Builders and refurbishers of wafer process tools need a servo-driven pin lift. It hangs under a vacuum chamber and raises the pins that take a wafer off the robot's blade and set it on the pedestal. A jerk, a drift or a leak costs a wafer or a day of production, so this is a premium product: reliability comes before price, though price still counts. The maker machines vacuum parts in small batches and sells to tool builders. It cannot grind bearing tracks and has no budget for moulds. It must be able to replace failed electronics itself for ten years.

The lift works round the clock, with process gas and vacuum on one side and room air on the other. It must hold its height when the safety circuit cuts drive power, and still know that height afterwards. The drive electronics are part of the lift, with no separate cabinet.

| Need | Target or limit |
|---|---|
| Volume | 200 a year |
| Stroke, speed | 25 mm, 50 mm/s |
| Payload, working thrust | 2 kg, 200 N |
| Push on the rod end, power off | 300 N without slipping |
| Height repeatability | ±0.05 mm |
| Sideways error at the tip | 0.3 mm |
| Helium leak | 1 × 10⁻⁸ mbar l/s |
| Life | 1 million lifts |
| Room below the chamber face | 380 mm long, 100 × 110 mm across |
| Mass | 5.5 kg |
| Supply | 24 V DC, 60 W continuous |
| Chamber | 36 mm port; four 10-32 threads on a 47 mm square round it; two 5 mm pin holes 66 mm apart, 32.5 mm off the port's centre |
| Lift plate | sits on a 5 mm pin, 18 mm long, whose tip is 49 mm inside the chamber face when down |
| Motor face | NEMA 23, so that another motor can be fitted |
| Tool harness | 7W2 power and serial, 15-way D-sub, RJ45 Ethernet, all from one side |

**Design reasoning**

**What pushes on the rod**

The vacuum seal decides most of this, so I start there. A sliding seal on the rod is short and cheap, but it sheds particles and drags in gas on every stroke. A million lifts rule it out. I take an edge-welded bellows, 41.5 mm outside and 24 mm inside, with vacuum inside it.

Air then pushes the rod into the chamber. On the mean diameter of 32.75 mm that is 842 mm² × 0.101 MPa = 85 N. The 2 kg payload and an estimated 1.2 kg of carriage weigh 31.4 N. The bellows adds 2 N/mm from its free length of 54.4 mm; at the top of the stroke it is 26.2 mm long and pushes back with 56.4 N. The worst steady cases are about 67 N upward at the bottom under vacuum with no payload, and 88 N downward at the top with the payload and the chamber vented. The 200 N target leaves room for friction and acceleration.

The load changes sign, so the screw needs preloaded bearings, and the axis needs a brake that holds both ways.

**Fitting it under the chamber**

Folding the motor back beside the slide would shorten the lift. But the bracket's chamber end reaches 41.25 mm to each side. Even right against the 50 mm rail, a 57.15 mm motor would reach 82.15 mm to one side, 123 mm across in all; over the ram or under the bracket it gives 135 mm or 156 mm. All break the limits. In line, everything ends 340.5 mm below the chamber face, so in line it is.

The rod could also sit on the screw's axis, with a hollow ram swallowing the screw. That needs a guide of its own. I put the rod 18 mm to one side and bolt its ram on top of a bought slide, whose rail, block and ball screw come as one preloaded unit. We can't grind raceways, and separate rails would have to be aligned by hand. The price is a moment: a stalled drive gives 848 N × 18 mm = 15.3 N m, against the slide's static rating of 84 N m. The rod needs no bush.

The rail is 103 mm long. The block with caps and seals takes 58 mm, the stroke with 1 mm of overtravel at each end 27 mm, and the retainer and lower buffer 6 mm.

**Screw, motor and brake**

With a 2 mm lead, 50 mm/s is 1,500 rpm, and 200 N takes 200 × 0.002 / (2π × 0.9) = 0.07 N m. The motor gives 0.2 N m continuously, or 565 N at the rod, and 0.3 N m at peak, or 848 N. A 5 mm lead would run slower, but the 0.15 N m brake would then hold only 188 N. At 2 mm it holds 0.15 × 2π / 0.002 = 471 N. The coupling is a double-disc clamp type rated at 1 N m.

Two angular-contact bearings at the motor end take the thrust. A small deep-groove bearing floats at the other end, so the screw can grow.

A finished integrated motor would save several milled pieces and three boards. It would also tie ten years of repairs to one supplier's model. I build the motor round a bought frameless stator and rotor, with a NEMA 23 front, so a stock motor can still replace it. The encoder's 750 lines give 3,000 counts a turn, or 0.67 µm at the rod.

**Keeping the rod true**

The bracket is one L of 6061-T6, milled from a block. Two bolted plates would save stock but put a joint where squareness matters. Where the slide sits, 23.5 mm of the long leg remains. At 200 N, 45.75 mm off the leg's middle, the leg bends by 9,150 N mm × 126 mm / (69,000 × 89,200) = 0.19 mrad, which is under 0.04 mm at the tip, 200 mm from the block, before the slide's own give.

Two 4 mm dowels in the block, 36 mm apart, fit a 4.02 mm keyway in the ram. Their play allows 0.02/36 = 0.56 mrad, or 0.11 mm at the tip.

**The vacuum side**

Ram, rod, collar and flange are 316, turned and then milled. The bellows is heat-treated AM350, bought as a core and welded to thin lips on ram and flange. Over the whole travel each of its 32 convolutions moves 27/32 = 0.84 mm. I estimate ±330 MPa in the diaphragms, which has to be proven on test. One FKM ring seals the flange to the chamber.

The collar is 35 mm across, to pass the 36 mm port. A spigot centres it, a dowel clocks it and two vented M3 screws hold it. A cross hole lets the spigot's and dowel's blind holes pump out.

**How the rest is made**

At 200 a year everything structural is milled or turned from stock. The bearing seats in the housing, the motor's front bell and its case are each cut in one set-up with the face or bore that locates them. The two side covers are sawn from an extruded profile. The network cap is printed in PA12, because it wraps a brake and a jack in a shape that would be slow to mill and too few to mould.

**Power, stops and leads**

No lead moves with the lift. The power board sits under the connector face with both D-subs, the control board behind the motor with the encoder reader, and the network board in the rear cap. Inside leads lie in a tray in the motor's side, in loops about 70 mm long or more, so the connector cover can stand open while they are plugged in.

The stop circuit cuts drive power and the brake closes. Control power has its own pin on the 15-way port, so the count survives. To home, the axis creeps onto the lower urethane buffer at a quarter of its thrust, then rises half a turn, 1 mm, to the encoder's index. A stop block under the ram meets the upper buffer while the bellows is still 25.2 mm long.

**Putting it together**

The bellows is welded to ram and flange and leak-tested. The slide gets its end block, bearings and housing, and is screwed to the bracket against one shoulder, with its block run forward to reach the rear screws. The welded unit then goes in from the chamber side. Its 41.5 mm bellows has 1.5 mm all round in the 44.5 mm bore, enough to lift the ram 1.25 mm over the end block. The motor goes on closed and tested. The screw's half of the coupling is clamped through a hole in the housing, which a cap then closes. The collar goes on near the end.

**Check against the brief**

- Stroke: met, 25 mm plus 1 mm at each end.
- Speed: met by calculation; at 1,500 rpm the motor generates about 157 rad/s × 0.2 N m / 2.7 A = 12 V of the 24 V.
- Payload and thrust: met, 565 N continuous against 200 N.
- Push with power off: met at the brake's rating, 471 N against 300 N plus 88 N when vented at the top.
- Repeatability: to be tested; the count is fine enough.
- Sideways error: to be tested; 0.11 mm of play one way and up to 0.04 mm of bending the other, before machining errors and the slide's give.
- Leak and life: to be tested.
- Room: met by the lift itself, 340.5 mm long and 89 × 99 mm across, jack screws included; the harness's plugs need room beyond that on the port side. This stays open until the buyer says whether the limit counts them; if it does, the ports must move.
- Mass: about 4.3 kg by estimate; to be weighed.
- Supply: 24 V met. Working power is 11 W at the shaft and 5 W in the brake; the rest is to be measured. Short peaks of 3.3 A draw 79 W; I have to ask whether the tool's supply can give them, or else lower the drive's current limit.
- Chamber, lift plate, motor face and harness: met. The 35 mm collar passes the 36 mm port; the screws are on a 47 mm square, the pins 66 mm apart and 32.5 mm off centre; the 5 mm pin is 18 mm long and ends at 49 mm; the motor's holes are on NEMA 23's 47.14 mm square; all three ports face one side.
- Process gas: not shown; the buyer must name the gases, so that AM350, FKM and the collar screws' silver plating can be checked against them.
- Height through a stop: the count is kept while control power stays on; any movement before the brake closes is to be tested.
- Repair: the boards unplug and can be replaced, but ten years' supply of their chips still has to be secured. The stator is bonded, so a burnt winding costs a motor case.
- Price: not costed.

The brake is the weak spot I would test first. At 21.6 V, with its gap worn to 0.14 mm, I estimate 30 N of pull against 25 N of springs. The winding also has no temperature sensor of its own; the current measurement and a sensor at the case's rear wall have to protect it. If a stall test shows them too slow, a sensor must go into the winding.

design.py (build123d, millimetres) builds the pieces and their assembly, and ends with product, the parts list, where each made piece names the folder of its shop programs. Its other words: bodies: what moves as one, the first standing still; joins: how the copies of a body hold; joints: a tree, each at 0 in the pose drawn; stops: copies that meet at the end of a range; couples: gears, screws, belts and cables; springs: their two ends; cables: drawn only; order: each copy with the way it comes from, and how far; show: about six seconds of the product at work; stands: false if it is held, hung or bolted down; mounted: what a wall, door or bench holds; part_of: the larger machine; carries: the load of its use; yearly: how many are made in a year; spec: the ratings, loads, sizes and flows of such a product; drives: what moves each axis; tools: tool points with their payload; unit: two parts of one bought reducer or screw. Part 1 of 3:

FILE: design.py
"""Servo-driven wafer pin lift: bracket, bellows feedthrough, ball-screw slide and integrated servomotor."""
import math
from typing import NamedTuple

from build123d import *


X, Y, Z = Vector(1, 0, 0), Vector(0, 1, 0), Vector(0, 0, 1)
PITCH = {2: 0.4, 2.5: 0.45, 3: 0.5, 4: 0.7, 4.83: 0.794}  # 4.83 is 10-32 UNF
DRILL_POINT = 140
LEAD_IN = 0.5
SLIP = 0.04  # comes off a spigot
PRINT_PLAY = 0.25  # a side, in the printed pieces
TIGHT = 0.02  # dowel reamers are this much under size


class Holes(NamedTuple):
    """Equal holes: their mouths, the way into the metal, and how they are finished."""
    at: list
    into: Vector
    d: float
    depth: float
    kind: str = "drill"  # or ream, tap
    through: bool = False
    counterbore: tuple = (0, 0)
    countersink: float = 0

    @property
    def drill(self):
        return round(20 * {"drill": self.d, "ream": self.d - 0.2, "tap": self.d - PITCH.get(self.d, 0)}[self.kind]) / 20

    @property
    def drill_depth(self):
        return self.depth + (0 if self.through else {"drill": 0, "ream": 0.8, "tap": 2 * PITCH.get(self.d, 0)}[self.kind])

    @property
    def point(self):
        return self.drill / 2 / math.tan(math.radians(DRILL_POINT / 2))


def pair(y, z=0):
    return [(-y, z), (y, z)]


def four(y, z):
    return pair(y, -z) + pair(y, z)


def circle_of(count, r, start=0):
    return [(r * math.cos(a), r * math.sin(a)) for a in (math.radians(start + 360 * k / count) for k in range(count))]


def at_x(x, spots, z0=0):
    return [(x, y, z + z0) for y, z in spots]


def at_y(y, spots):
    return [(x, y, z) for x, z in spots]


def at_z(z, spots):
    return [(x, y, z) for x, y in spots]


# ---- Axes: x = 0 is the chamber face, the lift moves toward -x
ROD_Z, SCREW_Z = 57.5, 39.5
STROKE, OVERTRAVEL = 25, 1  # from home, where it stands, and on to a buffer at each end
SCREW_LEAD = 2

# ---- Bellows, its flange, ram and collar
BELLOWS_D, BELLOWS_PITCH = 41.5, 1.6
BELLOWS_BORE, CONVOLUTIONS, DIAPHRAGM, RIPPLE, END_RING_T = 24, 32, 0.1, 0.15, 0.5
BELLOWS_L = CONVOLUTIONS * BELLOWS_PITCH
LIP, LIP_RELIEF_D, LIP_RELIEF_W = 0.5, 38, 1.5
FLANGE_D, FLANGE_T, FLANGE_L, FLANGE_BORE = 59, 7, 14.8, 24
FLANGE_SCREWS = circle_of(4, 25.5)
FACE_RING, FACE_GROOVE_D, FACE_GROOVE_W, FACE_GROOVE_DEPTH = (36.17, 2.62), 36.8, 3.4, 2  # AS568-127, seals on the chamber
SPIGOT_RING, SPIGOT_GROOVE_D, SPIGOT_GROOVE_W, SPIGOT_GROOVE_X = (41, 2), 41.3, 2.6, 8.6
LEG_BORE = 44.5
SPIGOT_D = LEG_BORE - 0.1
FLANGE_HOLES = Holes(at_x(0, FLANGE_SCREWS), X, 3.4, FLANGE_T, through=True, counterbore=(6, 3.4))

RAM_X = FLANGE_L + BELLOWS_L + END_RING_T
RAM_D, RAM_L, RAM_ROUND_L, RAM_SEAT_X = 40, 107, 4.2, 49.5
RAM_RELIEF, RAM_SEAT = 6.5, 8.5  # the two flats, below the axis
ROD_D, ROD_L = 19, 88
BLOCK_X, BLOCK_BOLTS = 151, four(15, 12.5)  # size 26 slide: four M4 on 30 x 25
STOP_X, STOP_BOLT_X, STOP_L, STOP_W, STOP_T = 101, 7.5, 11, 32, 4
KEY_PIN, KEY_PINS, KEY_PIN_SINK = (4, 8), pair(18), 4  # two dowels in the block line the ram up by its keyway
KEYWAY_X, KEYWAY_W, KEYWAY_DEPTH, KEYWAY_LEAD = BLOCK_X - RAM_X + KEY_PINS[0][0] - KEY_PIN[0], KEY_PIN[0] + 0.02, 4.5, 2
STOP_NOTCH, STOP_NOTCH_W, STOP_NOTCH_R = 1.5, 21, 2.2  # takes the upper buffer
STOP_BOLTS = [(STOP_BOLT_X, y) for _, y in BLOCK_BOLTS[1:3]]
RAM_BOLTS = [(BLOCK_X - RAM_X + x, y) for x, y in BLOCK_BOLTS] + [(STOP_X - RAM_X + x, y) for x, y in STOP_BOLTS]
RAM_HOLES = Holes(at_z(RAM_D / 2, RAM_BOLTS), -Z, 4.5, RAM_D / 2 + RAM_SEAT, through=True, counterbore=(8, 14.5))
# The collar is centred by a spigot, clocked by a dowel and held by two vented screws
COLLAR_PILOT_D, COLLAR_PILOT_L, COLLAR_BOLT_R, COLLAR_PIN, COLLAR_PIN_PROUD = 6, 4.5, 6.3, (3, 10), 3.5
COLLAR_BOLTS, COLLAR_PINS = pair(COLLAR_BOLT_R), [(0, -COLLAR_BOLT_R)]
ROD_PILOT = Holes([(-ROD_L, 0, 0)], X, COLLAR_PILOT_D, 5, "ream", countersink=7.2)
ROD_THREADS = Holes(at_x(-ROD_L, COLLAR_BOLTS), X, 3, 7.5, "tap")
ROD_PIN_HOLE = Holes(at_x(-ROD_L, COLLAR_PINS), X, COLLAR_PIN[0] + 0.02, ROD_PILOT.depth, "ream")
ROD_VENT = Holes([(ROD_PILOT.depth - ROD_L, 0, -ROD_D / 2)], Z, 1.5, 8)  # pumps out both reamed holes
STOP_THREADS = Holes(at_z(0, STOP_BOLTS), -Z, 4, STOP_T, "tap", through=True)
COLLAR_D, COLLAR_T, COLLAR_FLAT, TIP_D, TIP_L, TIP_CHAMFER = 35, 9.5, 9.7, 5, 18, 1
COLLAR_PLAY = 0.02  # comes off its spigot
COLLAR_HOLES = Holes(at_x(-COLLAR_T, COLLAR_BOLTS), X, 3.4, COLLAR_T, through=True, counterbore=(6, 3.4))
COLLAR_PIN_HOLE = Holes(at_x(-COLLAR_T, COLLAR_PINS), X, COLLAR_PIN[0] - TIGHT, COLLAR_T, "ream", through=True)

# ---- The slide (each piece about the screw's axis): rail, block and screw are one bought unit, as in a THK KR26.
# Its static moment of 84 N m is 5.5 times the 15.3 that the peak thrust gives, 18 mm off the screw.
RAIL_X, RAIL_L, RAIL_W, RAIL_BOTTOM, RAIL_TOP = 84, 103, 50, -16, 5
RAIL_GROOVE, RAIL_GROOVE_DEPTH = (-12, -9), 0.4  # runs above the ground datum edge
CHANNEL_W, CHANNEL_FLOOR = 33, -10
BALL_D, BALL_Y, BALL_Z, RETURN_Y, RETURN_D = 4, 16, -5, 10, 4.3
BALLS_IN_ROW = 9
ARCH_R, CONTACT_ANGLE, PRELOAD, OIL_WAY = 0.52 * BALL_D, 45, 0.001, 0.6  # Gothic arches, each flank this far into the balls
TURN_Y, TURN_R, ROOT_R = (BALL_Y + RETURN_Y) / 2, (BALL_Y - RETURN_Y) / 2, 0.5
RAIL_BOLTS = [(RAIL_L / 2 + x, y) for x, y in four(40, 12)]
END_BOLTS, LOW_BOLTS = pair(22, 2.2), pair(22, -12)
END_DOWELS = pair(22, -5)
COVER_BOLTS, COVER_BOLT_Y = (-35, 35), 21
RAIL_HOLES = Holes(at_z(CHANNEL_FLOOR, RAIL_BOLTS), -Z, 4.5, CHANNEL_FLOOR - RAIL_BOTTOM, through=True, counterbore=(8, 2.6))
RAIL_TOP_THREADS = Holes(at_z(RAIL_TOP, [(RAIL_L / 2 + x, y) for x in COVER_BOLTS for y, _ in pair(COVER_BOLT_Y)]), -Z, 2, 5, "tap")
RAIL_FRONT_THREADS = Holes(at_x(0, END_BOLTS), X, 3, 6.5, "tap")
RAIL_REAR_THREADS = Holes(at_x(RAIL_L, END_BOLTS + LOW_BOLTS), -X, 3, 8.5, "tap")
RAIL_FRONT_DOWELS = Holes(at_x(0, END_DOWELS), X, 3 - TIGHT, 5, "ream")
RAIL_REAR_DOWELS = Holes(at_x(RAIL_L, END_DOWELS), -X, 3 - TIGHT, 5, "ream")
SIDE_COVER_L, SIDE_COVER_T, SIDE_COVER_Y, SIDE_COVER_LOW, SIDE_COVER_SHOULDER = 101.5, 2, (17.5, 28), -7.5, 4.5
SIDE_COVER = [(-SIDE_COVER_Y[0], RAIL_TOP), (-SIDE_COVER_Y[0], RAIL_TOP + SIDE_COVER_T), (-SIDE_COVER_Y[1] + 2.5, RAIL_TOP + SIDE_COVER_T),
              (-SIDE_COVER_Y[1], SIDE_COVER_SHOULDER), (-SIDE_COVER_Y[1], SIDE_COVER_LOW), (-RAIL_W / 2 - 0.3, SIDE_COVER_LOW), (-RAIL_W / 2 - 0.3, RAIL_TOP)]
SIDE_COVER_HOLES = Holes([(x, -COVER_BOLT_Y, RAIL_TOP + SIDE_COVER_T) for x in COVER_BOLTS], -Z, 2.2, SIDE_COVER_T, through=True, countersink=4.5)

BLOCK_L, BLOCK_W, BLOCK_BOTTOM, BLOCK_TOP = 44, 31, -9.2, ROD_Z - RAM_SEAT - SCREW_Z
BLOCK_ENDS, CAP_BOLTS = (-1, 1), pair(12, 3.5)
BLOCK_THREADS = Holes(at_z(BLOCK_TOP, BLOCK_BOLTS), -Z, 4, 7.2, "tap")
BLOCK_CAP_THREADS = [Holes(at_x(s * BLOCK_L / 2, CAP_BOLTS), -s * X, 2, 3.6, "tap") for s in BLOCK_ENDS]
CAP_T, CAP_W, CAP_TOP, CAP_BORE, SCOOP_PLAY, SCOOP_L = 6, 32.2, BLOCK_TOP - 0.4, 9, 0.15, 3.5
SEAL_T, SEAL_PLAY, SIDE_SEAL_Z, SIDE_SEAL_H = 1, 0.05, 2.5, 1.5
NIPPLE_AT, NIPPLE_D, NIPPLE_L, GREASE_WAY = (3.5, 7), 3, 6, 1.5  # greases the screw and both circuits
CAP_HOLES = Holes(at_x(CAP_T + SEAL_T, CAP_BOLTS), -X, 2.2, CAP_T + SEAL_T, through=True, countersink=4.5)

# ---- End block, bearing housing and ball screw
STAND_CLEAR = 0.3  # both hang on the rail's dowels, clear of the seat's floor and shoulder
END_W, END_BOTTOM = RAIL_W - 2 * STAND_CLEAR, RAIL_BOTTOM + STAND_CLEAR
END_L, END_TOP, END_POCKET_W, END_POCKET_FLOOR, END_WALL = 11.5, 10.5, 35, 7, 2
BUFFER_L, BUFFER_H, BUFFER_T = 16, 2.8, 2
SUPPORT_BEARING, FIXED_BEARING, MOTOR_BEARING = (5, 11, 5), (6, 17, 6), (8, 19, 6)  # 685, 706 and 698
END_BORE_DEPTH = 9.5
END_HOLES = Holes(at_x(-END_L, END_BOLTS), X, 3.4, END_L, through=True, counterbore=(7, 4.5))
END_DOWEL_HOLES = Holes(at_x(0, END_DOWELS), -X, 3.03, 4, "ream")

HOUSING_X, HOUSING_L, HOUSING_FLANGE_L, HOUSING_FLANGE_TOP, HOUSING_FACET_X = RAIL_X + RAIL_L, 51.5, 12.5, 13, 37
HOUSING_W, HOUSING_TOP, HOUSING_FLAT, HOUSING_WAIST = 38, 16.7, 24, -7.2
HOUSING_SIDE = [(HOUSING_FLAT / 2, END_BOTTOM), (HOUSING_W / 2, HOUSING_WAIST), (HOUSING_W / 2, HOUSING_FLANGE_TOP), (HOUSING_FLAT / 2, HOUSING_TOP)]
HOUSING_FACET = [(HOUSING_W / 2, 9.3), (15.6, 14.8), (HOUSING_W / 2 + 1, HOUSING_TOP), (HOUSING_W / 2 + 1, 9.3)]
RETAINER_SPIGOT, SHOULDER_D, SHOULDER_L, COUPLING_ROOM, PILOT_D, PILOT_L = 1, 13, 2, 22, 25, 2
FIXED_BORE_DEPTH = RETAINER_SPIGOT + 2 * FIXED_BEARING[2]
RETAINER_BOLTS, ADAPTER_BOLTS = four(11.5, 5), four(9, 12)
ACCESS_X, ACCESS_D, PLUG_D, PLUG_T = 26.5, 14, 16.5, 2.3
PLUG_GRIP, PLUG_BORE, BEAD_D, WAIST_D, WAIST_L = 4, 12, ACCESS_D + 0.1, ACCESS_D - 0.2, 2  # a bead on a springy wall
HOUSING_HOLES = Holes(at_x(0, END_BOLTS + LOW_BOLTS), X, 3.4, HOUSING_FLANGE_L, through=True)
HOUSING_DOWEL_HOLES = Holes(at_x(0, END_DOWELS), X, 3.03, 4, "ream")
HOUSING_FRONT_THREADS = Holes(at_x(0, RETAINER_BOLTS), X, 2.5, 6.6, "tap")
HOUSING_REAR_THREADS = Holes(at_x(HOUSING_L, ADAPTER_BOLTS), -X, 3, 8, "tap")
RETAINER_T, RETAINER_W, RETAINER_BOTTOM, RETAINER_R = 5, 30, -9.2, 1.5
BUFFER_Z, BUFFER_SINK, RETAINER_BORE, RETAINER_RELIEF = 7, 1, 9, 13
RETAINER_GAP = 0.3  # the plate stands off, so that its spigot clamps the outer rings whatever their width
RETAINER_HOLES = Holes(at_x(-RETAINER_T, RETAINER_BOLTS), X, 2.9, RETAINER_T - RETAINER_GAP, through=True, counterbore=(5, 2.8))

SCREW_D, SCREW_ROOT, SCREW_TURNS, SCREW_END_D, SCREW_END_L = 8, 6.7, 50, 5, 11.5
SCREW_SOCKET = (2.5, 4)  # a hexagon key holds the screw here, down the box spanner that tightens the locknut
JOURNAL_X = HOUSING_X + RETAINER_SPIGOT
SPACER_D, SPACER_L, LOCKNUT_FLATS, LOCKNUT_T = 9, 5.5, 12, 5
SPACER_X = HOUSING_X + FIXED_BORE_DEPTH
SUPPORT_X = RAIL_X - 1 - SUPPORT_BEARING[2]
CLIP_GROOVE, CLIP_D, CLIP_T = 3.2, 7, 0.6  # DIN 6799
COUPLING_X, COUPLING_D, COUPLING_L, HUB_L, CLAMP_X, CLAMP_Y, CLAMP_Z = 211, 19, 32, 9.5, 3.5, 5.5, 2.5

# ---- Bracket
BRACKET_L, BRACKET_W, LONG_LEG, SHORT_LEG, HEEL = 235.5, 82.5, 26, 25.4, 6.5
SEAT_X, SEAT_Z, SEAT_PLAY, SEAT_R = 67.5, SCREW_Z + RAIL_BOTTOM, 0.5, 4.5  # the rail lies against the near shoulder
RECESS_D = FLANGE_D + 0.2
MOUNT_BOLTS, MOUNT_FREE_L, MOUNT_PROUD = four(23.5, 23.5), 19, 15.8
MOUNT_L, MOUNT_THREAD_L, MOUNT_SHANK, MOUNT_HEAD, MOUNT_KNURLS = 35, 16, 3.9, (7.9, 4.8), 24  # captive 10-32 x 1 3/8
MOUNT_THREADS = Holes(at_x(0, MOUNT_BOLTS, ROD_Z), X, 4.83, SHORT_LEG, "tap", through=True, counterbore=(5.2, MOUNT_FREE_L))
FLANGE_THREADS = Holes(at_x(FLANGE_T, FLANGE_SCREWS, ROD_Z), X, 3, 7.5, "tap")
LOCATING_HOLES = Holes(at_x(0, pair(33, 25)), X, 5 - TIGHT, 9.5, "ream")
SEAT_THREADS = Holes(at_z(SEAT_Z, [(RAIL_X + x, y) for x, y in RAIL_BOLTS]), -Z, 4, 10, "tap")
LEG_PIN_HOLE = Holes([(64, -15, LONG_LEG)], -Z, 2.5 - TIGHT, 5.7, "ream")
LABEL_X, LABEL_Z, LABEL_L, LABEL_H, LABEL_T = 86, 10.4, 90, 19, 0.1

# ---- Adapter and motor (NEMA 23: 57.15 square, holes on 47.14, pilot 38.1, shaft 6.35 x 20.6)
NEMA, NEMA_BOLTS, NEMA_PILOT, NEMA_PILOT_L, NEMA_SHAFT, NEMA_SHAFT_L = 57.15, four(23.57, 23.57), 38.1, 1.6, 6.35, 20.6
ADAPTER_X, ADAPTER_L, NECK_L, NECK_W, NECK_H, NECK_R = HOUSING_X + HOUSING_L, 16, 9.5, 42, 45, 3
SCALLOP_L, SCALLOP_Y, SCALLOP_Z, SCALLOP_R, ADAPTER_R = 5.5, 13, 7, 6, 1
ADAPTER_BORE, ADAPTER_RECESS = 21, 2
ADAPTER_HOLES = Holes(at_x(ADAPTER_L - ADAPTER_RECESS, ADAPTER_BOLTS), -X, 3.4, ADAPTER_L - ADAPTER_RECESS, through=True, counterbore=(6, 7))
ADAPTER_THREADS = Holes(at_x(ADAPTER_L, NEMA_BOLTS), -X, 4, ADAPTER_L - NECK_L, "tap", through=True)

MOTOR_X, BELL_T, BELL_R = ADAPTER_X + ADAPTER_L, 4.5, 3
BELL_SPIGOT_L, BELL_BOSS_D, BELL_LIP, BEARING_LIP_D = 2, 26, 1.5, 15
BELL_BOLTS = four(24.5, 14)
BELL_HOLES = Holes(at_x(0, BELL_BOLTS), X, 2.9, BELL_T, through=True, counterbore=(5, 2.7))
BELL_MOUNT_HOLES = Holes(at_x(0, NEMA_BOLTS), X, 4.5, BELL_T, through=True)
CASE_X, CASE_L, CASE_W, CASE_R, REBATE, REBATE_R = MOTOR_X + BELL_T, 45, 56.4, 2, 19.4, 2
STATOR_D, STATOR_BORE, STATOR_X, STATOR_L, SLOTS = 50, 27, 10.5, 20, 9  # from the case's front
WINDING_D, WINDING_BORE, END_TURN, SLOT_MOUTH = 45, 30, 5, 2
CASE_ROOM_D, CASE_ROOM_L, WAVE_T = 47, 37, 0.5
SCREW_WAY_D = 7.4  # under the connector cover, two mounting screws and their key go down these bores
SCREW_WAYS = [p for p in NEMA_BOLTS if p[0] < 0]
CASE_SCREW_WAYS = Holes(at_x(CASE_L, SCREW_WAYS), -X, SCREW_WAY_D, CASE_L, through=True)
LEAD_SLOT_AT, LEAD_SLOT = (STATOR_X - END_TURN / 2, 5.8), (4.5, 11)
TRAY_X, TRAY_Z, TRAY_R, TRAY_FLOOR = 5, 19.5, 4.5, -26.9  # a recess in the case's side, where the leads' loops lie
ROTOR_D, ROTOR_BORE, POLES = 26, 10, 8
SHAFT_COLLAR_D, TAIL_D, TAIL_L, FLAT_DEPTH, FRONT_FLAT_L = 12, 6, 18.7, 0.5, 14
SHAFT_FRONT_SEAT = BELL_LIP + MOTOR_BEARING[2]  # from the motor's face
SHAFT_REAR_SEAT = BELL_T + CASE_ROOM_L
SHAFT_ROTOR_END = BELL_T + STATOR_X + STATOR_L
SHAFT_TAIL = BELL_T + CASE_L + 0.8
DISC_D, DISC_T, DISC_HUB_D, DISC_HUB_L, POLE_RING_D, POLE_RING_T = 22, 0.6, 10, 1.9, 20, 1.5
READER, READER_R = (3.95, 3.4, 0.96), 9.5  # emitter and detector lie along the radius, 0.75 from the disc, where 750 lines are 318 an inch
HALL_SENSORS = circle_of(3, 7.8)  # they read the pole ring through the disc

REAR_X, REAR_L, REAR_WALL = CASE_X + CASE_L, 12, 3
REAR_ROOM, REAR_ROOM_R, REAR_MOUTH, REAR_NOTCH_W, REAR_NOTCH_Y, REAR_BORE = (50, 42), 13, 35, 21, -17, 8
REAR_BOLTS, BOARD_BOLTS, BRAKE_BOLTS = four(8, 24.5), [(-6, -16), (-6, 16), (19, 0)], circle_of(3, 13)
REAR_HOLES = Holes(at_x(REAR_L, REAR_BOLTS), -X, 2.9, REAR_L, through=True, counterbore=(5, 2.7))
REAR_SCREW_WAYS = Holes(at_x(REAR_L, SCREW_WAYS), -X, SCREW_WAY_D, REAR_L, through=True)
REAR_THREADS = Holes(at_x(REAR_L, BRAKE_BOLTS), -X, 2, REAR_WALL, "tap", through=True)

COVER_X, COVER_L, COVER_FACE, COVER_R = 261.5, 54.5, -43, 3
COVER_RIM, COVER_WALL, COVER_ROOM_Z, COVER_ROOM_R = -CASE_W / 2 - 0.1, 1.5, 20.1, 2.5
POST_D, POST_TOP, POST_PLAY = 5, -32.7, 0.2  # four posts on the case locate the cover and take its screws
COVER_SCREWS = [(x, z) for x in (14.3, 38.2) for _, z in NEMA_BOLTS[1:3]]
POSTS = [(COVER_X - CASE_X + x, z) for x, z in COVER_SCREWS]
PORT_X, PORT_WINDOW, PORT_WINDOW_R, JACK_PITCH = (24.5, 45), (11.4, 28.4), 3.5, 33.32  # D-sub shell size A
LAMP_X, LAMP_Z, LAMP_D, LEGEND, LEGEND_DEPTH = sum(PORT_X) / 2, 6.6, 3, (7.4, 39.5), 0.2
POWER_BOARD_Y, POWER_BOARD_T, POWER_BOLTS, BOSS_X, BOSS_Z = -35.5, 1.6, [(5.5, -16.5), (5.5, 16.5)], 9, 13  # its top face
BRIDGE_X, BRIDGE, PAD_T, PAD_FREE_T, PEDESTAL = 12, (6.1, 14, 1.2), 1.6, 2, (6, 14)
COVER_HOLES = Holes(at_y(COVER_FACE, COVER_SCREWS), Y, 2.7, POST_TOP - COVER_FACE, through=True, counterbore=(4.8, 7.1))
POST_SOCKETS = Holes(at_y(COVER_RIM, COVER_SCREWS), -Y, POST_D + POST_PLAY, COVER_RIM - POST_TOP, through=True, countersink=5.8)
JACK_HOLES = Holes(at_y(COVER_FACE, [(x, z) for x in PORT_X for z, _ in pair(JACK_PITCH / 2)]), Y, 3, COVER_WALL, through=True)
LAMP_HOLES = Holes(at_y(COVER_FACE + LEGEND_DEPTH, [(LAMP_X, z) for z, _ in pair(LAMP_Z)]), Y, LAMP_D, COVER_WALL - LEGEND_DEPTH, "ream", through=True)
COVER_THREADS = Holes(at_y(POWER_BOARD_Y, POWER_BOLTS), -Y, 2.5, 5.1, "tap")
CASE_FRONT_THREADS = Holes(at_x(0, BELL_BOLTS), X, 2.5, 7, "tap")
CASE_REAR_THREADS = Holes(at_x(CASE_L, REAR_BOLTS), -X, 2.5, 7.5, "tap")
CASE_BOARD_THREADS = Holes(at_x(CASE_L, BOARD_BOLTS), -X, 2, 5.5, "tap")
CASE_SIDE_THREADS = Holes(at_y(POST_TOP, POSTS), Y, 2.5, 5.7, "tap", through=True)

BRAKE_X = REAR_X + REAR_L
BRAKE_D, BRAKE_L, BRAKE_PLATE, LINING_D, LINING_T, ARMATURE_T, AIR_GAP = 31, 17, 1.5, 21.5, 1.5, 2, 0.1
COIL_D, COIL_BORE, COIL_L, BRAKE_HUB_D, BRAKE_HUB_L, BRAKE_SEAT = 21, 14, 6.5, 10, 6, 13
BRAKE_SPRINGS, SPRING_D, SPRING_L = circle_of(3, 13, 60), 3, 7
FIELD_X = BRAKE_PLATE + LINING_T + ARMATURE_T + AIR_GAP
NET_CAP_H, NET_CAP_L, NET_CAP_NEAR, NET_CAP_R, NET_CAP_EDGE = 34.4, 24.5, -33, 9, 3.5
NET_CAP_BOLTS, NET_CAP_ROOM_Y = [(0, -8), (0, 8)], -20
NET_CAP_HOLES = Holes(at_x(NET_CAP_L, NET_CAP_BOLTS), -X, 2.9, NET_CAP_L - BRAKE_L, through=True, counterbore=(5.2, 5))
POD_L, POD_H, POD_FACE, POD_WALL, POD_R = 19.5, 20.4, -39.7, 1.5, 1
RJ45_X, RJ45, RJ45_FACE = 10.6, (13.3, 16, 16.5), -41  # shielded RJ45, from the motor's rear face
RJ45_FINGER, RJ45_FINGERS = (0.3, 2.2, 4), (-3.5, 3.5)  # earthing springs on its shield
TAB_L, TAB_W, TAB_R = RJ45_X - RJ45[0] / 2 - RJ45_FINGER[0] - 0.2, 13.4, 1.6

# ---- Boards and their sockets, each in the board's own plane
THIN_BOARD_T, STANDOFF_L = 1.2, 5
POWER_BOARD = (COVER_WALL + 0.5, COVER_L - COVER_WALL - 0.5, COVER_ROOM_Z - 0.3)  # from, to, half height
CONTROL_SIDE, CONTROL_R = [(-24, 20), (13, 20), (18, 18.8), (26, 10.8)], 12
NET_BOARD, NET_BOARD_Y = (-1, POD_L - POD_WALL - 0.3, 10), RJ45_FACE + RJ45[2]
LINK, BRAKE_LINK, MOTOR_LINK = (20, 1, 4.3, 2.9), (2, 1, 4.3, 2.9), (4, 2, 7.5, 2)  # ways, pitch, depth, height
PLUG_PROUD = 1.7
LINK_Z, CONTROL_SOCKET_X, POWER_LINK_X, POWER_MOTOR_AT, POWER_BRAKE_AT = -5, 15, 35.5, (14.5, 9), (48.5, -11.8)
# The network board plugs straight into the control board as its cap goes on
NET_WAYS, NET_PITCH, NET_PIN, NET_PIN_L, NET_PLUG_T, NET_SOCKET_H, NET_FUNNEL = 6, 2, 0.5, 4.2, 1.5, 4.5, 0.5
NET_PINS = [(0, NET_PITCH * (k - (NET_WAYS - 1) / 2)) for k in range(NET_WAYS)]
NET_Y, NET_Z = NET_BOARD_Y + THIN_BOARD_T + NET_PITCH / 2, 2
WIRE_D, MOTOR_WIRE_D, BEND = 0.6, 1, 3  # bends have a radius of so many diameters
RIBBON_FOLD_X, BRAKE_FOLD_X, MOTOR_FOLD_X = 6.5, 16, 38  # where each lead turns back, from the cover's front
MOTOR_LANE_Z, MOTOR_LANE, MOTOR_LOOP_Z, BRAKE_LANES = 6.3, 1.1, 12.5, (-7, -7.7)
DSUB_FLANGE, DSUB_FLANGE_T, DSUB_SHELL_L, DSUB_REAR = (12.5, 39.2), 0.9, 6, (9.6, 27)
DIMPLE_D, DIMPLE_Z, DIMPLES = 1.4, 3.8, [3.7 * k for k in range(-2, 3)]  # on both long sides of the plug's shell
DSUB_DEPTH = POWER_BOARD_Y - COVER_FACE - COVER_WALL
IO_PINS = [(-1.42, 2.77 * (3.5 - k)) for k in range(8)] + [(1.42, 2.77 * (3 - k)) for k in range(7)]
SIGNAL_PINS = [(-1.42, 2.77 * (k - 0.5)) for k in range(2)] + [(1.42, 2.77 * (k - 1)) for k in range(3)]
POWER_PINS, POWER_PIN_HOLE, LOCK_HOLE = [(0, -6.86), (0, 6.86)], 3.1, 3.2


# ---- Features
def across(x):
    """The plane square to the axis at x; its coordinates are y and z."""
    return Plane.YZ.offset(x)


def beside(y):
    """The upright plane at y; its coordinates are x and z, and it faces -y."""
    return Plane.XZ.offset(-y)


def facing(point, way):
    return Plane(Vector(point), z_dir=way).location


def pad(plane, outline, amount, mode=Mode.ADD):
    extrude(plane * outline, amount=abs(amount), dir=plane.z_dir * math.copysign(1, amount), mode=mode)


def pocket(plane, outline, amount):
    pad(plane, outline, amount, Mode.SUBTRACT)


def rect(u0, u1, v0, v1, r=0):
    with BuildSketch() as s:
        with Locations(((u0 + u1) / 2, (v0 + v1) / 2)):
            RectangleRounded(abs(u1 - u0), abs(v1 - v0), r) if r else Rectangle(abs(u1 - u0), abs(v1 - v0))
    return s.sketch


def centred(w, h, r=0, at=(0, 0)):
    return rect(at[0] - w / 2, at[0] + w / 2, at[1] - h / 2, at[1] + h / 2, r)


def discs(d, spots=((0, 0),), bore=0):
    with BuildSketch() as s:
        with Locations(*spots):
            Circle(d / 2)
            if bore:
                Circle(bore / 2, mode=Mode.SUBTRACT)
    return s.sketch


def polygon(corners, r=0):
    if sum(a[0] * b[1] - a[1] * b[0] for a, b in zip(corners, [*corners[1:], corners[0]])) < 0:
        corners = corners[::-1]
    with BuildSketch() as s:
        Polygon(*corners, align=None)
        if r:
            fillet(s.vertices(), r)
    return s.sketch


def hexagon(flats):
    return polygon(circle_of(6, flats / math.sqrt(3)))


def flatted(d):
    """A bore that fits a shaft with a flat on top."""
    with BuildSketch() as s:
        Circle(d / 2)
        with Locations((0, d - FLAT_DEPTH)):
            Rectangle(d, d, mode=Mode.SUBTRACT)
    return s.sketch


def turn(profile, mode=Mode.ADD):
    """Revolves (x, diameter) corners about the x axis."""
    revolve(polygon([(x, d / 2) for x, d in profile]), Axis.X, mode=mode)


def turn_upright(profile, mode=Mode.ADD):
    """Revolves (z, diameter) corners about the z axis."""
    revolve(Plane.XZ * polygon([(d / 2, z) for z, d in profile]), Axis.Z, mode=mode)


def seat(x, d, depth, lead=LEAD_IN):
    """A bore on the x axis from the face at x, with its lead-in."""
    turn([(x, 0), (x, d + 2 * lead), (x + math.copysign(lead, depth), d), (x + depth, d), (x + depth, 0)], Mode.SUBTRACT)


def spigot(x, d, length, lead=LEAD_IN):
    turn([(x, 0), (x, d), (x + length - math.copysign(lead, length), d), (x + length, d - 2 * lead), (x + length, 0)])


def drill(*sets):
    for h in sets:
        wall = [(0, h.d)]
        if h.countersink:
            wall = [(0, h.countersink), ((h.d - h.countersink) / 2, h.d)]
        if h.counterbore[0]:
            wall = [(0, h.counterbore[0]), (-h.counterbore[1], h.counterbore[0]), (-h.counterbore[1], h.d)]
        wall.append((-h.depth, h.d))
        if h.drill_depth > h.depth:
            wall += [(-h.depth, h.drill), (-h.drill_depth, h.drill)]
        with BuildPart() as tool:
            turn_upright([(0, 0), *wall, (-h.drill_depth - (0 if h.through else h.point), 0)])
        with Locations(*[facing(p, -h.into) for p in h.at]):
            add(tool.part, mode=Mode.SUBTRACT)


def raceway(side, play=0):
    """Two Gothic arches round the balls on that side: the outer one is the rail's, the inner one the block's."""
    centres = circle_of(4, ARCH_R - BALL_D / 2 + PRELOAD, CONTACT_ANGLE)
    with BuildSketch() as s:
        for k, (y, z) in enumerate(centres):
            with Locations((side * BALL_Y + y, BALL_Z + z)):
                Circle(ARCH_R - play, mode=Mode.INTERSECT if k else Mode.ADD)
    return s.sketch


def oil_way(side):
    return centred(BALL_D + OIL_WAY, OIL_WAY, at=(side * BALL_Y, BALL_Z))


def case_section():
    """The motor's square, with a rebate at each far corner for a mounting screw and its key."""
    with BuildSketch() as s:
        RectangleRounded(CASE_W, CASE_W, CASE_R)
        with Locations((REBATE + 10, -REBATE - 10), (REBATE + 10, REBATE + 10)):
            RectangleRounded(20, 20, REBATE_R, mode=Mode.SUBTRACT)
    return s.sketch


def keyway_outline():
    """The ram's keyway from its round end, with a funnel where it runs out."""
    half, funnel, end = KEYWAY_W / 2, RAM_L - KEYWAY_LEAD, RAM_L + KEYWAY_LEAD
    side = [(KEYWAY_X, half), (funnel, half), (end, half + 2 * LEAD_IN)]
    return side + [(x, -y) for x, y in side[::-1]]


# ---- Made pieces
def make_bracket():
    with BuildPart() as p:
        pad(beside(BRACKET_W / 2), polygon([(0, HEEL), (HEEL, 0), (BRACKET_L, 0), (BRACKET_L, LONG_LEG), (SHORT_LEG, LONG_LEG), (SHORT_LEG, ROD_Z), (0, ROD_Z)]), BRACKET_W)
        pad(across(0), discs(BRACKET_W, [(0, ROD_Z)]) & rect(-BRACKET_W, BRACKET_W, ROD_Z, ROD_Z + BRACKET_W), SHORT_LEG)
        pocket(Plane.XY.offset(LONG_LEG), rect(SEAT_X, BRACKET_L + 2 * SEAT_R, -RAIL_W / 2, RAIL_W / 2 + SEAT_PLAY, SEAT_R), SEAT_Z - LONG_LEG)
        with BuildPart(mode=Mode.PRIVATE) as bore:
            turn([(0, 0), (0, RECESS_D + 0.6), (0.3, RECESS_D), (FLANGE_T, RECESS_D), (FLANGE_T, LEG_BORE + 2 * LEAD_IN), (FLANGE_T + LEAD_IN, LEG_BORE), (SHORT_LEG, LEG_BORE), (SHORT_LEG, 0)])
        with Locations((0, 0, ROD_Z)):
            add(bore.part, mode=Mode.SUBTRACT)
        drill(MOUNT_THREADS, FLANGE_THREADS, LOCATING_HOLES, SEAT_THREADS, LEG_PIN_HOLE)
    return p.part


def make_bellows_flange():
    relief = FLANGE_L - LIP - LIP_RELIEF_W
    with BuildPart() as p:
        turn([(0, FLANGE_BORE + 2 * LEAD_IN), (0, FLANGE_D - 2 * LEAD_IN), (LEAD_IN, FLANGE_D), (FLANGE_T - LEAD_IN, FLANGE_D), (FLANGE_T, FLANGE_D - 2 * LEAD_IN),
              (FLANGE_T, SPIGOT_D), (relief - LEAD_IN, SPIGOT_D), (relief, SPIGOT_D - 2 * LEAD_IN), (relief, BELLOWS_D), (FLANGE_L, BELLOWS_D), (FLANGE_L, FLANGE_BORE), (LEAD_IN, FLANGE_BORE)])
        pocket(across(relief), discs(FLANGE_D, bore=LIP_RELIEF_D), LIP_RELIEF_W)
        pocket(across(SPIGOT_GROOVE_X), discs(FLANGE_D, bore=SPIGOT_GROOVE_D), SPIGOT_GROOVE_W)
        pocket(across(0), discs(FACE_GROOVE_D + 2 * FACE_GROOVE_W, bore=FACE_GROOVE_D), FACE_GROOVE_DEPTH)
        drill(FLANGE_HOLES)
    return p.part


def make_ram():
    with BuildPart() as p:
        turn([(-ROD_L, 0), (-ROD_L, ROD_D - 0.6), (-ROD_L + 0.3, ROD_D), (0, ROD_D), (0, BELLOWS_D), (LIP, BELLOWS_D), (LIP, RAM_D),
              (RAM_L - LEAD_IN, RAM_D), (RAM_L, RAM_D - 2 * LEAD_IN), (RAM_L, 0)])
        pocket(across(LIP), discs(BELLOWS_D, bore=LIP_RELIEF_D), LIP_RELIEF_W)
        pocket(beside(RAM_D), polygon([(RAM_ROUND_L, -RAM_D), (RAM_ROUND_L, -RAM_RELIEF), (RAM_SEAT_X, -RAM_RELIEF), (RAM_SEAT_X, -RAM_SEAT), (RAM_L, -RAM_SEAT), (RAM_L, -RAM_D)]), 2 * RAM_D)
        pocket(Plane.XY.offset(-RAM_SEAT), polygon(keyway_outline()), KEYWAY_DEPTH)
        pocket(Plane.XY.offset(-RAM_SEAT), discs(KEYWAY_W, [(KEYWAY_X, 0)]), KEYWAY_DEPTH)
        drill(RAM_HOLES, ROD_PILOT, ROD_THREADS, ROD_PIN_HOLE, ROD_VENT)
    return p.part


def make_collar():
    tip = -COLLAR_T - TIP_L
    with BuildPart() as p:
        turn([(tip, 0), (tip, TIP_D - 2 * TIP_CHAMFER), (tip + TIP_CHAMFER, TIP_D), (-COLLAR_T, TIP_D), (-COLLAR_T, COLLAR_D - 0.6), (-COLLAR_T + 0.3, COLLAR_D), (-0.3, COLLAR_D), (0, COLLAR_D - 0.6), (0, 0)])
        spigot(0, COLLAR_PILOT_D - COLLAR_PLAY, COLLAR_PILOT_L)
        pocket(across(0), rect(-COLLAR_D, COLLAR_D, COLLAR_FLAT, COLLAR_D), -COLLAR_T)
        drill(COLLAR_HOLES, COLLAR_PIN_HOLE)
    return p.part


def make_stop_block():
    with BuildPart() as p:
        pad(Plane.XY, rect(0, STOP_L, -STOP_W / 2, STOP_W / 2, 0.5), -STOP_T)
        pocket(Plane.XY, rect(-STOP_L, STOP_NOTCH, -STOP_NOTCH_W / 2, STOP_NOTCH_W / 2, STOP_NOTCH_R), -STOP_T)
        drill(STOP_THREADS)
    return p.part


def make_side_cover():
    with BuildPart() as p:
        pad(across(-SIDE_COVER_L / 2), polygon(SIDE_COVER), SIDE_COVER_L)
        drill(SIDE_COVER_HOLES)
    return p.part


def make_end_block():
    with BuildPart() as p:
        pad(across(0), rect(-END_W / 2, END_W / 2, END_BOTTOM, END_TOP), -END_L)
        pocket(Plane.XY.offset(END_TOP), rect(END_WALL - END_L, END_L, -END_POCKET_W / 2, END_POCKET_W / 2, 2), END_POCKET_FLOOR - END_TOP)
        seat(0, SUPPORT_BEARING[1], -END_BORE_DEPTH)
        drill(END_HOLES, END_DOWEL_HOLES)
    return p.part


def make_bearing_housing():
    with BuildPart() as p:
        pad(across(0), rect(-END_W / 2, END_W / 2, END_BOTTOM, HOUSING_FLANGE_TOP), HOUSING_FLANGE_L)
        pad(across(HOUSING_FLANGE_L), polygon(HOUSING_SIDE + [(-y, z) for y, z in HOUSING_SIDE[::-1]]), HOUSING_L - HOUSING_FLANGE_L)
        for side in (-1, 1):
            pocket(across(HOUSING_FACET_X), polygon([(side * y, z) for y, z in HOUSING_FACET]), HOUSING_L)
        seat(0, FIXED_BEARING[1], FIXED_BORE_DEPTH)
        pocket(across(0), discs(SHOULDER_D), HOUSING_L)
        pocket(across(FIXED_BORE_DEPTH + SHOULDER_L), discs(COUPLING_ROOM), HOUSING_L)
        seat(HOUSING_L, PILOT_D, -PILOT_L, 0.3)
        pocket(Plane.XY, discs(ACCESS_D, [(ACCESS_X, 0)]), HOUSING_TOP)
        drill(HOUSING_HOLES, HOUSING_DOWEL_HOLES, HOUSING_FRONT_THREADS, HOUSING_REAR_THREADS)
    return p.part


def make_retainer():
    with BuildPart() as p:
        pad(across(-RETAINER_T), rect(-RETAINER_W / 2, RETAINER_W / 2, RETAINER_BOTTOM, HOUSING_FLANGE_TOP, RETAINER_R), RETAINER_T - RETAINER_GAP)
        spigot(-RETAINER_GAP, FIXED_BEARING[1] - SLIP, RETAINER_GAP + RETAINER_SPIGOT, 0.3)
        pocket(across(RETAINER_SPIGOT), discs(RETAINER_RELIEF), -RETAINER_SPIGOT)
        pocket(across(0), discs(RETAINER_BORE), -RETAINER_T)
        pocket(across(-RETAINER_T), centred(BUFFER_L + 1.4, BUFFER_H + 0.4, 1, (0, BUFFER_Z)), BUFFER_SINK)
        drill(RETAINER_HOLES)
    return p.part


def make_spacer():
    with BuildPart() as p:
        pad(across(0), discs(SPACER_D, bore=FIXED_BEARING[0] + 0.1), SPACER_L)
    return p.part


def make_access_cap():
    with BuildPart() as p:
        turn_upright([(0, 0), (0, PLUG_BORE), (-PLUG_GRIP, PLUG_BORE), (-PLUG_GRIP, ACCESS_D - 0.6), (1 - PLUG_GRIP, BEAD_D), (-WAIST_L, BEAD_D), (-WAIST_L, WAIST_D), (0, WAIST_D),
                      (0, PLUG_D), (PLUG_T - 1, PLUG_D), (PLUG_T, PLUG_D - 3), (PLUG_T, 0)])
    return p.part


def make_motor_adapter():
    with BuildPart() as p:
        pad(across(0), centred(NECK_W, NECK_H, NECK_R), NECK_L)
        for y, z in four(SCALLOP_Y + 15, SCALLOP_Z + 15):
            pocket(across(0), centred(30, 30, SCALLOP_R, (y, z)), SCALLOP_L)
        pad(across(NECK_L), centred(NEMA, NEMA, ADAPTER_R), ADAPTER_L - NECK_L)
        spigot(0, PILOT_D - SLIP, 0.2 - PILOT_L, 0.3)
        seat(ADAPTER_L, NEMA_PILOT + SLIP, -ADAPTER_RECESS, 0.3)
        pocket(across(-PILOT_L), discs(ADAPTER_BORE), ADAPTER_L + PILOT_L)
        drill(ADAPTER_HOLES, ADAPTER_THREADS)
    return p.part


def make_front_bell():
    with BuildPart() as p:
        pad(across(0), centred(NEMA, NEMA, BELL_R), BELL_T)
        spigot(0, NEMA_PILOT, -NEMA_PILOT_L, 0.3)
        spigot(BELL_T, STATOR_D - SLIP, BELL_SPIGOT_L, 0.3)
        pad(across(BELL_T), discs(BELL_BOSS_D), SHAFT_FRONT_SEAT - BELL_T)
        seat(SHAFT_FRONT_SEAT, MOTOR_BEARING[1], -MOTOR_BEARING[2])
        pocket(across(BELL_LIP), discs(BEARING_LIP_D), -BELL_LIP - NEMA_PILOT_L)
        drill(BELL_HOLES, BELL_MOUNT_HOLES)
    return p.part


def make_motor_case():
    with BuildPart() as p:
        pad(across(0), case_section(), CASE_L)
        seat(0, STATOR_D, STATOR_X + STATOR_L)
        pocket(across(0), discs(CASE_ROOM_D), CASE_ROOM_L)
        seat(CASE_ROOM_L, MOTOR_BEARING[1] + SLIP, MOTOR_BEARING[2] + WAVE_T)
        pocket(across(0), discs(BEARING_LIP_D), CASE_L)
        pocket(beside(TRAY_FLOOR), rect(TRAY_X, CASE_L + 2 * TRAY_R, -TRAY_Z, TRAY_Z, TRAY_R), CASE_W)
        pocket(beside(-STATOR_BORE / 2), centred(*LEAD_SLOT, 2.1, LEAD_SLOT_AT), CASE_W)
        pad(beside(-CASE_W / 2), discs(POST_D, POSTS), -POST_TOP - CASE_W / 2)
        drill(CASE_SCREW_WAYS, CASE_FRONT_THREADS, CASE_REAR_THREADS, CASE_BOARD_THREADS, CASE_SIDE_THREADS)
    return p.part


SHAFT_STEPS = [(-NEMA_SHAFT_L, NEMA_SHAFT), (0, MOTOR_BEARING[0]), (SHAFT_FRONT_SEAT, ROTOR_BORE - SLIP), (SHAFT_ROTOR_END, SHAFT_COLLAR_D),
               (SHAFT_ROTOR_END + 3, ROTOR_BORE), (SHAFT_REAR_SEAT, MOTOR_BEARING[0]), (SHAFT_TAIL, TAIL_D), (SHAFT_TAIL + TAIL_L, 0)]  # where each diameter begins


def shaft_profile(edge=0.3):
    corners, before = [], 0
    for x, d in SHAFT_STEPS:
        corners += [(x, before), (x, d - 2 * edge), (x + edge, d)] if d > before else [(x - edge, before), (x, before - 2 * edge), (x, d)]
        before = d
    return corners


def make_motor_shaft():
    with BuildPart() as p:
        turn(shaft_profile())
        pocket(across(-NEMA_SHAFT_L), rect(-NEMA_SHAFT, NEMA_SHAFT, NEMA_SHAFT / 2 - FLAT_DEPTH, NEMA_SHAFT), FRONT_FLAT_L)
        pocket(across(SHAFT_TAIL), rect(-TAIL_D, TAIL_D, TAIL_D / 2 - FLAT_DEPTH, TAIL_D), TAIL_L)
    return p.part


def make_rear_cover():
    with BuildPart() as p:
        pad(across(0), case_section(), REAR_L)
        pocket(across(0), centred(*REAR_ROOM, REAR_ROOM_R), REAR_L - REAR_WALL)
        pocket(across(0), rect(-CASE_W, 0, -REAR_MOUTH / 2, REAR_MOUTH / 2), REAR_L - REAR_WALL)
        pocket(across(0), rect(-CASE_W, REAR_NOTCH_Y, -REAR_NOTCH_W / 2, REAR_NOTCH_W / 2, 2), REAR_L)
        pocket(across(0), discs(REAR_BORE), REAR_L)
        drill(REAR_SCREW_WAYS, REAR_HOLES, REAR_THREADS)
    return p.part


def make_connector_cover():
    floor = COVER_FACE + COVER_WALL
    with BuildPart() as p:
        pad(beside(COVER_RIM), rect(0, COVER_L, -NEMA / 2, NEMA / 2), COVER_RIM - COVER_FACE)
        fillet(p.edges().filter_by(Axis.Y).group_by(Axis.X)[-1], COVER_R + 0.5)
        fillet([e for e in p.faces().sort_by(Axis.Y)[0].edges() if e.center().X > 0], COVER_R)
        pad(beside(POD_FACE + POD_WALL), rect(COVER_L - 1, COVER_L + TAB_L, -TAB_W / 2, TAB_W / 2), POD_WALL)  # closes the slot between cover and jack
        fillet([e for e in p.edges().filter_by(Axis.Y) if abs(e.center().X - COVER_L) < 0.01 and abs(e.center().Z) < TAB_W], TAB_R)
        x0, x1, z = COVER_WALL, COVER_L - COVER_WALL, COVER_ROOM_Z
        pocket(beside(COVER_RIM), rect(x0, x1, -z, z, COVER_ROOM_R), COVER_RIM - POWER_BOARD_Y)
        pocket(beside(POWER_BOARD_Y), polygon([(x0, -BOSS_Z), (BOSS_X, -BOSS_Z), (BOSS_X, -z), (x1, -z), (x1, z), (BOSS_X, z), (BOSS_X, BOSS_Z), (x0, BOSS_Z)], COVER_ROOM_R), DSUB_DEPTH)
        pad(beside(POWER_BOARD_Y - BRIDGE[2] - PAD_T), centred(*PEDESTAL, 1, (BRIDGE_X, 0)), DSUB_DEPTH - BRIDGE[2] - PAD_T)  # takes the bridge's heat
        for x in PORT_X:
            pocket(beside(floor), centred(*PORT_WINDOW, PORT_WINDOW_R, (x, 0)), COVER_WALL)
        pocket(beside(COVER_FACE), centred(*LEGEND, 1, (LAMP_X, 0)), -LEGEND_DEPTH)
        drill(POST_SOCKETS, COVER_HOLES, JACK_HOLES, LAMP_HOLES, COVER_THREADS)
    return p.part


def make_network_cap():
    inside, half, room = POD_L - POD_WALL, RJ45[1] / 2 + 0.3, NET_CAP_H / 2 - POD_WALL
    with BuildPart() as p:
        pad(across(0), rect(NET_CAP_NEAR, NET_CAP_H / 2, -NET_CAP_H / 2, NET_CAP_H / 2, NET_CAP_R), NET_CAP_L)
        fillet(p.faces().sort_by(Axis.X)[-1].edges(), NET_CAP_EDGE)
        pad(beside(0), rect(-POD_L, POD_L, -POD_H / 2, POD_H / 2, POD_R) & rect(0, POD_L, -POD_H, POD_H), -POD_FACE)
        pocket(across(0), rect(NET_CAP_ROOM_Y, room, -room, room, NET_CAP_R - POD_WALL), BRAKE_L)
        pocket(beside(NET_CAP_ROOM_Y + 1), rect(0, inside, -half, half), NET_CAP_ROOM_Y + 1 - POD_FACE)
        pocket(across(0), centred(THIN_BOARD_T + 2 * PRINT_PLAY, 2 * (NET_BOARD[2] + PRINT_PLAY), at=(NET_BOARD_Y + THIN_BOARD_T / 2, 0)), inside)  # the board slides in these grooves
        drill(NET_CAP_HOLES)
    return p.part


def make_power_board():
    x0, x1, half = POWER_BOARD
    with BuildPart() as p:
        pad(Plane.XY, rect(x0, x1, -half, half, COVER_ROOM_R), POWER_BOARD_T)
        pocket(Plane.XY, discs(2.7, POWER_BOLTS), POWER_BOARD_T)
        pocket(Plane.XY, discs(LOCK_HOLE, [(x, y) for x in PORT_X for y, _ in pair(JACK_PITCH / 2)]), POWER_BOARD_T)
        pocket(Plane.XY, discs(POWER_PIN_HOLE, [(PORT_X[1] + x, y) for x, y in POWER_PINS]), POWER_BOARD_T)
    return p.part

def control_outline():
    with BuildSketch() as s:
        Polygon(*[(x, -y) for x, y in CONTROL_SIDE], *CONTROL_SIDE[::-1], align=None)
        fillet(s.vertices().group_by(Axis.X)[0], CONTROL_R)
        Circle(REAR_BORE / 2, mode=Mode.SUBTRACT)
    return s.sketch


def make_control_board():
    with BuildPart() as p:
        pad(Plane.XY, control_outline(), THIN_BOARD_T)
        pocket(Plane.XY, discs(2.2, [(-y, z) for y, z in BOARD_BOLTS]), THIN_BOARD_T)
    return p.part


def make_network_board():
    x0, x1, half = NET_BOARD
    with BuildPart() as p:
        pad(Plane.XY, rect(x0, x1, -half, half, 0.5), THIN_BOARD_T)
    return p.part


# ---- Bought units
def make_bellows():
    """Rippled diaphragms, welded in turn at their inner and outer edges."""
    rise, sheet = (BELLOWS_PITCH - 2 * DIAPHRAGM) / 2, DIAPHRAGM
    stations = [(0, 0, 0), (0.1, 0, 0), (0.35, 0.3, RIPPLE), (0.65, 0.7, -RIPPLE), (0.9, 1, 0), (1, 1, 0)]  # from the rim inward: way, share of the rise, ripple
    down = [(rise * share + ripple, BELLOWS_D - way * (BELLOWS_D - BELLOWS_BORE)) for way, share, ripple in stations]
    up = [(BELLOWS_PITCH - sheet - rise * share + ripple, d) for (_, share, ripple), (_, d) in zip(stations, down)]
    inner, outer = [], []
    for k in range(CONVOLUTIONS):
        x = k * BELLOWS_PITCH
        inner += [(x + u, d) for u, d in down[1:]] + [(x + u + sheet, d) for u, d in up[:1:-1]]
        outer += [(x + u + sheet, d) for u, d in down[:-1]] + [(x + u, d) for u, d in up[-3::-1]]
    with BuildPart() as p:
        turn([(0, BELLOWS_D), *inner, (BELLOWS_L, down[1][1]), (BELLOWS_L, BELLOWS_D), *outer[::-1]])
    return p.part


def make_rail():
    with BuildPart() as p:
        pad(across(0), rect(-RAIL_W / 2, RAIL_W / 2, RAIL_BOTTOM, RAIL_TOP), RAIL_L)
        pocket(across(0), rect(-CHANNEL_W / 2, CHANNEL_W / 2, CHANNEL_FLOOR, RAIL_TOP + 1, ROOT_R), RAIL_L)
        for side in (-1, 1):
            pocket(across(0), raceway(side), RAIL_L)
            pocket(across(0), oil_way(side), RAIL_L)
            pocket(across(0), rect(side * (RAIL_W / 2 - RAIL_GROOVE_DEPTH), side * RAIL_W, *RAIL_GROOVE), RAIL_L)
        drill(RAIL_HOLES, RAIL_TOP_THREADS, RAIL_FRONT_THREADS, RAIL_REAR_THREADS, RAIL_FRONT_DOWELS, RAIL_REAR_DOWELS)
    return p.part


def make_block():
    """It is the ball screw's nut as well, whose own balls aren't drawn"""
    front = across(-BLOCK_L / 2)
    with BuildPart() as p:
        pad(front, rect(-BLOCK_W / 2, BLOCK_W / 2, BLOCK_BOTTOM, BLOCK_TOP), BLOCK_L)
        for side in (-1, 1):
            pocket(front, raceway(side), BLOCK_L)
            pocket(front, oil_way(side), BLOCK_L)
        pocket(front, discs(RETURN_D, pair(RETURN_Y, BALL_Z)), BLOCK_L)
        pocket(front, discs(SCREW_D + 0.1), BLOCK_L)
        pocket(Plane.XY.offset(BLOCK_TOP), discs(KEY_PIN[0] - TIGHT, KEY_PINS), -KEY_PIN_SINK)
        drill(BLOCK_THREADS, *BLOCK_CAP_THREADS)
    return p.part


def make_return_cap():
    duct = NIPPLE_AT[0]
    with BuildPart() as p:
        pad(across(0), rect(-CAP_W / 2, CAP_W / 2, BLOCK_BOTTOM, CAP_TOP, 1), CAP_T)
        for side in (-1, 1):
            pad(across(CAP_T), raceway(side, SCOOP_PLAY), -SCOOP_L)  # scoops the balls out of the rail's raceway
            with Locations((0, side * TURN_Y, BALL_Z)):
                Torus(TURN_R, RETURN_D / 2, rotation=(0, 0, 180), mode=Mode.SUBTRACT)
        pocket(across(0), discs(CAP_BORE), CAP_T)
        pocket(Plane.XY, discs(NIPPLE_D, [NIPPLE_AT]), CAP_TOP)
        pocket(beside(TURN_Y + 1), discs(GREASE_WAY, [(duct, 0)]), 2 * TURN_Y + 2)
        pocket(Plane.XY, discs(GREASE_WAY - 0.3, [(duct, y) for y, _ in pair(TURN_Y)]), BALL_Z)
        drill(CAP_HOLES)
    return p.part


def make_end_seal():
    """A steel plate with NBR lips that wipe channel, raceways and screw, drawn as one"""
    with BuildPart() as p:
        pad(across(CAP_T), rect(SEAL_PLAY - CHANNEL_W / 2, CHANNEL_W / 2 - SEAL_PLAY, CHANNEL_FLOOR + SEAL_PLAY, CAP_TOP, 1), SEAL_T)
        for side in (-1, 1):
            pad(across(CAP_T), raceway(side, SEAL_PLAY), SEAL_T)
        pocket(across(CAP_T), discs(SCREW_D + 2 * SEAL_PLAY), SEAL_T)
        drill(CAP_HOLES)
    return p.part


def make_ball_screw():
    """Its origin is the shoulder for the fixed bearings."""
    start, support = RAIL_X - JOURNAL_X, SUPPORT_X - JOURNAL_X
    lock = SPACER_X + SPACER_L - JOURNAL_X + LOCKNUT_T
    groove = [(-130, SCREW_D), (-100, SCREW_D - 0.6), (-55, SCREW_ROOT + 0.2), (0, SCREW_ROOT), (55, SCREW_ROOT + 0.2), (100, SCREW_D - 0.6), (130, SCREW_D)]
    with BuildSketch(across(start)) as section:
        with BuildLine():
            track = Spline(*[circle_of(1, d / 2, a)[0] for a, d in groove])
            ThreePointArc(track @ 1, (-SCREW_D / 2, 0), track @ 0)
        make_face()
    half_turn = Solid.extrude_linear_with_rotation(section.sketch.face(), (start, 0, 0), X * SCREW_LEAD / 2, 180)
    flanks = half_turn.faces().filter_by(GeomType.PLANE, reverse=True)
    step = lambda k: Pos(k * SCREW_LEAD / 2, 0, 0) * Rot(180 * k, 0, 0)
    thread = Solid(Shell([section.sketch.face(), step(2 * SCREW_TURNS) * section.sketch.face(), *[step(k) * f for k in range(2 * SCREW_TURNS) for f in flanks]])).fix()
    end = start + SCREW_TURNS * SCREW_LEAD
    with BuildPart() as p:
        add(thread)
        turn([(support - 2.2, 0), (support - 2.2, SUPPORT_BEARING[0] - 0.6), (support - 1.9, SUPPORT_BEARING[0]), (support - CLIP_T - 0.05, SUPPORT_BEARING[0]), (support - CLIP_T - 0.05, CLIP_GROOVE),
              (support, CLIP_GROOVE), (support, SUPPORT_BEARING[0]), (start - 1, SUPPORT_BEARING[0]), (start - 1, SCREW_ROOT - 0.2), (start, SCREW_ROOT - 0.2), (start, 0)])
        turn([(end, 0), (end, SCREW_ROOT - 0.2), (end + 1, SCREW_ROOT - 0.2), (end + 1, SCREW_D), (0, SCREW_D), (0, FIXED_BEARING[0]), (lock, FIXED_BEARING[0]), (lock, SCREW_END_D),
              (lock + SCREW_END_L - 0.4, SCREW_END_D), (lock + SCREW_END_L, SCREW_END_D - 0.8), (lock + SCREW_END_L, 0)])
        pocket(across(lock + SCREW_END_L), hexagon(SCREW_SOCKET[0]), -SCREW_SOCKET[1])
    return p.part


def make_coupling():
    with BuildPart() as p:
        pad(across(0), discs(COUPLING_D), COUPLING_L)
        for x in (HUB_L, COUPLING_L - HUB_L - 2.4):  # a disc spring between two gaps
            for gap in (0, 1.4):
                pocket(across(x + gap), discs(COUPLING_D, bore=13), 1)
        pocket(across(HUB_L), discs(9), COUPLING_L - 2 * HUB_L)
        for x, way, d in ((0, 1, SCREW_END_D), (COUPLING_L, -1, NEMA_SHAFT)):
            seat(x, d, way * HUB_L, 0.3)
            pocket(across(x), rect(0, COUPLING_D, -0.4, 0.4), way * 7.5)
            pocket(across(x + way * 7), rect(0, COUPLING_D, 0, COUPLING_D), way * 0.5)
            clamp = [(x + way * CLAMP_X, CLAMP_Y)]
            pocket(Plane.XY.offset(CLAMP_Z), discs(4.8, clamp), COUPLING_D)
            pocket(Plane.XY, discs(2.7, clamp), CLAMP_Z)
            pocket(Plane.XY, discs(2.5, clamp), -COUPLING_D)
    return p.part


def stator_slots():
    with BuildSketch() as s:
        with PolarLocations(0, SLOTS):
            Polygon((15.5, -3), (22, -5.2), (22, 5.2), (15.5, 3), align=None)
    return s.sketch


def make_stator():
    with BuildPart() as p:
        pad(across(0), discs(STATOR_D - SLIP, bore=STATOR_BORE), STATOR_L)
        pocket(across(0), stator_slots(), STATOR_L)
        with Locations(across(STATOR_L / 2)), PolarLocations(WINDING_BORE / 2, SLOTS):
            Box(5, SLOT_MOUTH, STATOR_L, mode=Mode.SUBTRACT)  # parts the teeth's tips and lets the winding needle in
    return p.part
